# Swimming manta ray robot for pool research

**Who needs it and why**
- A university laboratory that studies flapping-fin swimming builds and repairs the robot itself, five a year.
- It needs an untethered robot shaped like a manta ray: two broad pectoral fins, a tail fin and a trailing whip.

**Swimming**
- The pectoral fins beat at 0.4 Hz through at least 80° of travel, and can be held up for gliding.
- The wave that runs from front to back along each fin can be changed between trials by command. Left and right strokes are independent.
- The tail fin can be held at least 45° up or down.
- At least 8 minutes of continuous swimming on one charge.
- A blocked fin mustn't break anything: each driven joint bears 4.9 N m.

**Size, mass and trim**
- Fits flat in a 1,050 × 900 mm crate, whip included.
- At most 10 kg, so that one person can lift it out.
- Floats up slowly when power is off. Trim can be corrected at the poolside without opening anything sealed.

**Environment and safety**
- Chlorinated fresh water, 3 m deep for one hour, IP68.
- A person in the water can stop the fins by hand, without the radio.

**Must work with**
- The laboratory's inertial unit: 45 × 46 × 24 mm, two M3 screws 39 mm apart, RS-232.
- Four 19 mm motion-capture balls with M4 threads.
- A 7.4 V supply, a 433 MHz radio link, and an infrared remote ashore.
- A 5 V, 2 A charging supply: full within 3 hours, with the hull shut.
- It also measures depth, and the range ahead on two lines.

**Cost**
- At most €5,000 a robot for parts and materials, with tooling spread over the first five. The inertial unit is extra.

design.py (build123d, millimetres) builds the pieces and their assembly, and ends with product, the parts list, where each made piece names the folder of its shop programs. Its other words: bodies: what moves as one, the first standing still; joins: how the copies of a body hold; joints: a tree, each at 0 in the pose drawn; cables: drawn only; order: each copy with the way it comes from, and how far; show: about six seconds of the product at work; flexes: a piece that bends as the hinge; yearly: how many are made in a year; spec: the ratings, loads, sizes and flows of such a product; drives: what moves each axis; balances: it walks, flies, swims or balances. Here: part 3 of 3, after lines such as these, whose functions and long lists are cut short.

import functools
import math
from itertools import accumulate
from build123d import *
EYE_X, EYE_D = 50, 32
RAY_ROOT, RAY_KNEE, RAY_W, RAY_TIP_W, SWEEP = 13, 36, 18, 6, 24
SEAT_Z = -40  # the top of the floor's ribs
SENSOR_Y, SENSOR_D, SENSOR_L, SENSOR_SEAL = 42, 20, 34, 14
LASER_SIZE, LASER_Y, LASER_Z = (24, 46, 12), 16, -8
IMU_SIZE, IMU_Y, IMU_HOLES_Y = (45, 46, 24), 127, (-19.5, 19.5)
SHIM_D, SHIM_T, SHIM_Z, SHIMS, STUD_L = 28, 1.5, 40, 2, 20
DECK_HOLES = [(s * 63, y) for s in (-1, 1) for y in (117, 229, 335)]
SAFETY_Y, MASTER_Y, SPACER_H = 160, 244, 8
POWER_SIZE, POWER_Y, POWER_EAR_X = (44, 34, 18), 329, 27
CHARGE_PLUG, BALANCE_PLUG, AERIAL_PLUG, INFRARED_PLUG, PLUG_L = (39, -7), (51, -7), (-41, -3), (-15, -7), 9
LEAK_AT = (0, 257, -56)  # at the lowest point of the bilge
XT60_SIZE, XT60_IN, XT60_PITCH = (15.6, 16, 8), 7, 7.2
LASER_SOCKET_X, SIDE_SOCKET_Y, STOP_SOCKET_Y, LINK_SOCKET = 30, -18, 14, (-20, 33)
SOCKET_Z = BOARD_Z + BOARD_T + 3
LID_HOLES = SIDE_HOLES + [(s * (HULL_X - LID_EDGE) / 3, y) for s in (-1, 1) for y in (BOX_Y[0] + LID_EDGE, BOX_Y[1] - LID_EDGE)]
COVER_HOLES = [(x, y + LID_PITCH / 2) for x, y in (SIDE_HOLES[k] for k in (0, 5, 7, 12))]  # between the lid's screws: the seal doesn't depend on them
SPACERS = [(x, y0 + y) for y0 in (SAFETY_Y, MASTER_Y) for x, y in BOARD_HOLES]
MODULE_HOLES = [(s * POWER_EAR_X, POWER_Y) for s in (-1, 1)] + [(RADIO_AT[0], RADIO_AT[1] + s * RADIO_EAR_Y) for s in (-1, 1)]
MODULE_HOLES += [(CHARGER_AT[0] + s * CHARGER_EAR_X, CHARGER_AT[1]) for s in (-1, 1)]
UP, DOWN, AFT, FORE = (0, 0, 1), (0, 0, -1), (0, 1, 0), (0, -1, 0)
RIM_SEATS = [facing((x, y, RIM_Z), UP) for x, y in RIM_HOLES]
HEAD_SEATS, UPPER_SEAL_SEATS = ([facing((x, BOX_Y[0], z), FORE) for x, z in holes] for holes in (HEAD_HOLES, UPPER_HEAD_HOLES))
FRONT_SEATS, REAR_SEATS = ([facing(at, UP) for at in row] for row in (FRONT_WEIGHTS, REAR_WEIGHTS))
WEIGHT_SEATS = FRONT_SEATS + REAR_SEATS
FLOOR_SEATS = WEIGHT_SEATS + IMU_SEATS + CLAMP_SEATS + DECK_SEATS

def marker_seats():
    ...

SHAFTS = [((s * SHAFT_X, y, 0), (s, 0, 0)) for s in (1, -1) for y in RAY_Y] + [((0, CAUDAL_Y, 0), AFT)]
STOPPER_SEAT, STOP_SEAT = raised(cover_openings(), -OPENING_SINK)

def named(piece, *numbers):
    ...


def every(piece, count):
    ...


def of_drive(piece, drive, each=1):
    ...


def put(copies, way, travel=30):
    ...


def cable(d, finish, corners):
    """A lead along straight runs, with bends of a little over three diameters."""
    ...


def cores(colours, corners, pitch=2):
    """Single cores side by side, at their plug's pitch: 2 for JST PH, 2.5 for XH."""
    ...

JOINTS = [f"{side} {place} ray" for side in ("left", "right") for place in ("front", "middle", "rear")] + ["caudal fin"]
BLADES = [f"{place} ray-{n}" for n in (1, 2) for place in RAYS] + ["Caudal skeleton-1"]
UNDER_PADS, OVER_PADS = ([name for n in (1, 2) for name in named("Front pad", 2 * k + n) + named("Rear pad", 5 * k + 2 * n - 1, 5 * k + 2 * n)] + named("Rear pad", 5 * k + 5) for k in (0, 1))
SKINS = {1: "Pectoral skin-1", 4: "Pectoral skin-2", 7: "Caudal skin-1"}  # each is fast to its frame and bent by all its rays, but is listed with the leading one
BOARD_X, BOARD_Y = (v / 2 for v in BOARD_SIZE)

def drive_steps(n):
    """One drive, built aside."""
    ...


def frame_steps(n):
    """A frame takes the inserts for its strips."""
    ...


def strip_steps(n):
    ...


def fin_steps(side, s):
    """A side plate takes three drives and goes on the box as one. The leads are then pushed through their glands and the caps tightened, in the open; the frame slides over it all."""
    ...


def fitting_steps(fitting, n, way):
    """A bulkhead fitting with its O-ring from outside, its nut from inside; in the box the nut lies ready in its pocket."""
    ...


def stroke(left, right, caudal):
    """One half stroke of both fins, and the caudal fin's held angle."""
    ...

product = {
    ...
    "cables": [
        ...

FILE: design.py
        # Each lead from the head ends in a plug, and hangs in a loop in the front bay. The pressure sensor's reaches through the wall with the head 100 mm off; with the others the deck lifts to the rim
        *[core for s in (1, -1) for core in cores("red black blue green", [(s * EYE_X, LASER_Y + LASER_SIZE[1], -2), (s * EYE_X, 95, -2), (s * EYE_X, 95, -22), (s * 45, 107, -22), (s * LASER_SOCKET_X, 107, SOCKET_Z),
                                                                           (s * LASER_SOCKET_X, SAFETY_Y - BOARD_Y, SOCKET_Z)])],
        cable(2.4, "black rubber", [(0, SENSOR_Y + SENSOR_L, 0), (0, 97, 0), (0, 97, -30), (-70, 98, -28), (-70, 101, -10), (0, 103, -14), (0, 103, SOCKET_Z), (0, SAFETY_Y - BOARD_Y, SOCKET_Z)]),
        cable(2, "white rubber", [(EYE_X, LASER_Y + 12, 6.5), (EYE_X, 64, 6.5), (EYE_X, 78, 2.5), (EYE_X, 95, 2.5), (74, 96, 2.5), (74, 96, -25), (57, 103, -25), (57, 103, -8), (56, 290, -8),
                                  (INFRARED_PLUG[0], 290, INFRARED_PLUG[1]), (INFRARED_PLUG[0], POWER_Y - POWER_SIZE[1] / 2 - PLUG_L, INFRARED_PLUG[1])]),
        # The inertial unit's spare length lies coiled along the left wall
        cable(3.5, "black rubber", [(IMU_SIZE[0] / 2 + 24, IMU_Y, SEAT_Z + 12), (72.5, IMU_Y, SEAT_Z + 12), (72.5, 170, -34), (72.5, 300, -34), (72.5, 300, -11), (77, 180, -11), (77, 180, -34), (77, 310, -34),
                                    (77, 310, -6.5), (77, 170, -6.5), (77, SAFETY_Y + SIDE_SOCKET_Y, SOCKET_Z), (BOARD_X, SAFETY_Y + SIDE_SOCKET_Y, SOCKET_Z)]),
        cable(2, "white rubber", [(-7, LEAK_AT[1], LEAK_AT[2] + 2), (-18, LEAK_AT[1], LEAK_AT[2] + 2), (-75, LEAK_AT[1], -24), (-75, SAFETY_Y + SIDE_SOCKET_Y, -24), (-75, SAFETY_Y + SIDE_SOCKET_Y, SOCKET_Z), (-BOARD_X, SAFETY_Y + SIDE_SOCKET_Y, SOCKET_Z)]),
    ],
    "order": [
        {"put": ["Box-1"]},
        put(every("Rim insert", len(RIM_SEATS)) + every("Floor insert", len(FLOOR_SEATS)), UP, 70),
        put(of_drive("Plate insert", 1, 6), (1, 0, 0)),

        put(of_drive("Plate insert", 2, 6), (-1, 0, 0)),
        put(named("Plate insert", 13, 14, 15, 16), AFT),
        put(every("Stern insert", 2), DOWN),
        put(every("Shelf insert", 4) + every("Head insert", len(HEAD_SEATS)), FORE),
        *[step for n, (_, out) in enumerate(SHAFTS, 1) for step in fitting_steps(f"Penetrator-{n}", n, out)],

        *[step for n in (1, 2) for step in (
            {"group": f"laser {n}", "steps": [{"put": named("Laser shelf", n)}, put(named("Laser sensor", n), UP), put(of_drive("Laser screw", n, 2), DOWN)]},
            put([f"@laser {n}"], FORE), put(of_drive("Shelf screw", n, 2), FORE, 70))],
        put(["Infrared receiver-1"], UP),
        put(every("Screw seal", 2), FORE),
        # The plugs of lasers, infrared receiver and pressure sensor go through the front wall first; the sensor's lead is drawn in as the head slides home
        {"group": "head", "steps": [
            {"put": ["Head-1"]},
            put(every("Upper head insert", 2) + ["Sensor insert-1"], AFT, 60),
            *[step for n in (1, 2) for step in ({"group": f"window {n}", "steps": [{"put": named("Window", n)}, put(named("Window seal", n), AFT, 10)]}, put([f"@window {n}"], FORE))],
            {"group": "depth gauge", "steps": [{"put": ["Pressure sensor-1"]}, put(["Sensor seal-1"], FORE, 12)]},
            put(["@depth gauge"], AFT, 55),
            put(every("Pod seal", 2) + ["Port seal-1"], AFT)]},
        put(["@head"], FORE, 75),
        put(every("Head screw", len(HEAD_SEATS)), FORE, 90),
        put(every("Upper head screw", 2), AFT),

        *fin_steps("Left", 1),
        *fin_steps("Right", -1),
        {"group": "stern", "steps": [{"put": ["Caudal plate-1"]}, drive_steps(7), put(["@drive 7"], AFT), put(of_drive("Foot screw", 7, 2), FORE)]},
        put(["@stern"], AFT),
        put(named("Plate screw", 13, 14, 15, 16), AFT, 90),
        frame_steps(7),
        put(["@frame 7"], AFT, 90),
        put(every("Stern screw", 2), DOWN, 50),
        *[put(layer, UP) for layer in (UNDER_PADS, BLADES, OVER_PADS, every("Ray clamp", 7))],
        put(every("Ray screw", 14), UP),

        put(["Leak probe-1"], UP, 80),
        put(every("Trim weight", len(WEIGHT_SEATS)) + ["Inertial unit-1", "Battery-1"], UP, 80),
        put(every("Trim weight", len(WEIGHT_SEATS + FRONT_SEATS))[len(WEIGHT_SEATS):], UP, 60),
        {"group": "clamp", "steps": [{"put": ["Battery clamp-1"]}, put(["Battery pad-1"], DOWN)]},
        put(["@clamp"], UP, 60),
        put(every("Front weight screw", len(FRONT_SEATS)) + every("Rear weight screw", len(REAR_SEATS)) + every("Floor screw", 4), UP, 70),
        {"group": "electronics", "steps": [
            {"put": ["Deck-1"]},
            put(every("Spacer", len(SPACERS)) + ["Power module-1", "Radio-1", "Charger-1"], UP),
            put(every("Spacer screw", len(SPACERS)), DOWN),
            put(every("Module screw", len(MODULE_HOLES)), UP),
            put(every("Module nut", len(MODULE_HOLES)), DOWN),
            put(["Safety board-1", "Master board-1"], UP),
            put(every("Board screw", len(SPACERS)), UP)]},
        put(["@electronics"], UP, 45),
        put(every("Deck screw", len(DECK_HOLES)), UP, 45),
        {"put": ["Battery plug-1"], "path": [[0, XT60_IN + 2, 0], [0, 0, 40]]},

        put(["Caudal skin-1"], AFT, 135),
        # Once a pectoral skin is on, a needle fills each ray's pocket and key holes with adhesive; it cures with the fin level
        *[put([SKINS[n]], (s * math.cos(math.radians(SWEEP)), math.sin(math.radians(SWEEP)), 0), 360) for n, s in ((1, 1), (4, -1))],
        *[step for n in SKINS for step in strip_steps(n)],
        put(["Lid gasket-1"], UP),
        {"group": "lid", "steps": [{"put": ["Lid-1"]}, *fitting_steps("Aerial-1", 8, UP), *fitting_steps("Relief valve-1", 9, UP), *fitting_steps("Charge socket-1", 10, UP),
                                   *fitting_steps("Stop sensor-1", 11, UP), put(["Float-1"], UP), put(["Upper float-1"], UP)]},
        put(["@lid"], UP, 50),
        put(every("Lid screw", len(LID_HOLES)), UP, 40),
        {"group": "back", "steps": [
            {"put": ["Back cover-1"]},
            put(["Cover stopper-1"], STOPPER_SEAT.z_axis.direction),
            {"group": "stop plug", "steps": [{"put": ["Stop plug-1"]}, put(["Stop magnet-1"], [-v for v in STOP_SEAT.z_axis.direction], 15)]},
            put(["@stop plug"], STOP_SEAT.z_axis.direction),
            *[put(named(piece, n), seat.z_axis.direction) for n, seat in enumerate(marker_seats(), 1) for piece in ("Marker insert", "Marker stud", "Marker post", "Marker")],
            *[put(layer, DOWN) for layer in (every("Shim insert", 4), every("Shim stud", 4), *[of_drive("Trim shim", k + 1, 4) for k in range(SHIMS)], every("Shim nut", 4))]]},
        put(["@back"], UP, 60),
        put(every("Cover screw", len(COVER_HOLES)), UP, 45),
    ],
    # Strokes at 0.4 Hz about an offset of 10 degrees, a turn on unequal strokes with the caudal fin held down, and a glide with the fins held up
    "show": [stroke(50, 50, 0), stroke(-30, -30, 0), stroke(50, 50, -35), stroke(-30, -5, -35), stroke(30, 30, 25)],
    "spec": {"size": [934, None, None], "grams": 8590, "volts": 7.4, "ip": 68,  # to 3 m
             "loads": [{"joint": name, "newton_metres": 4.9} for name in JOINTS]},
}
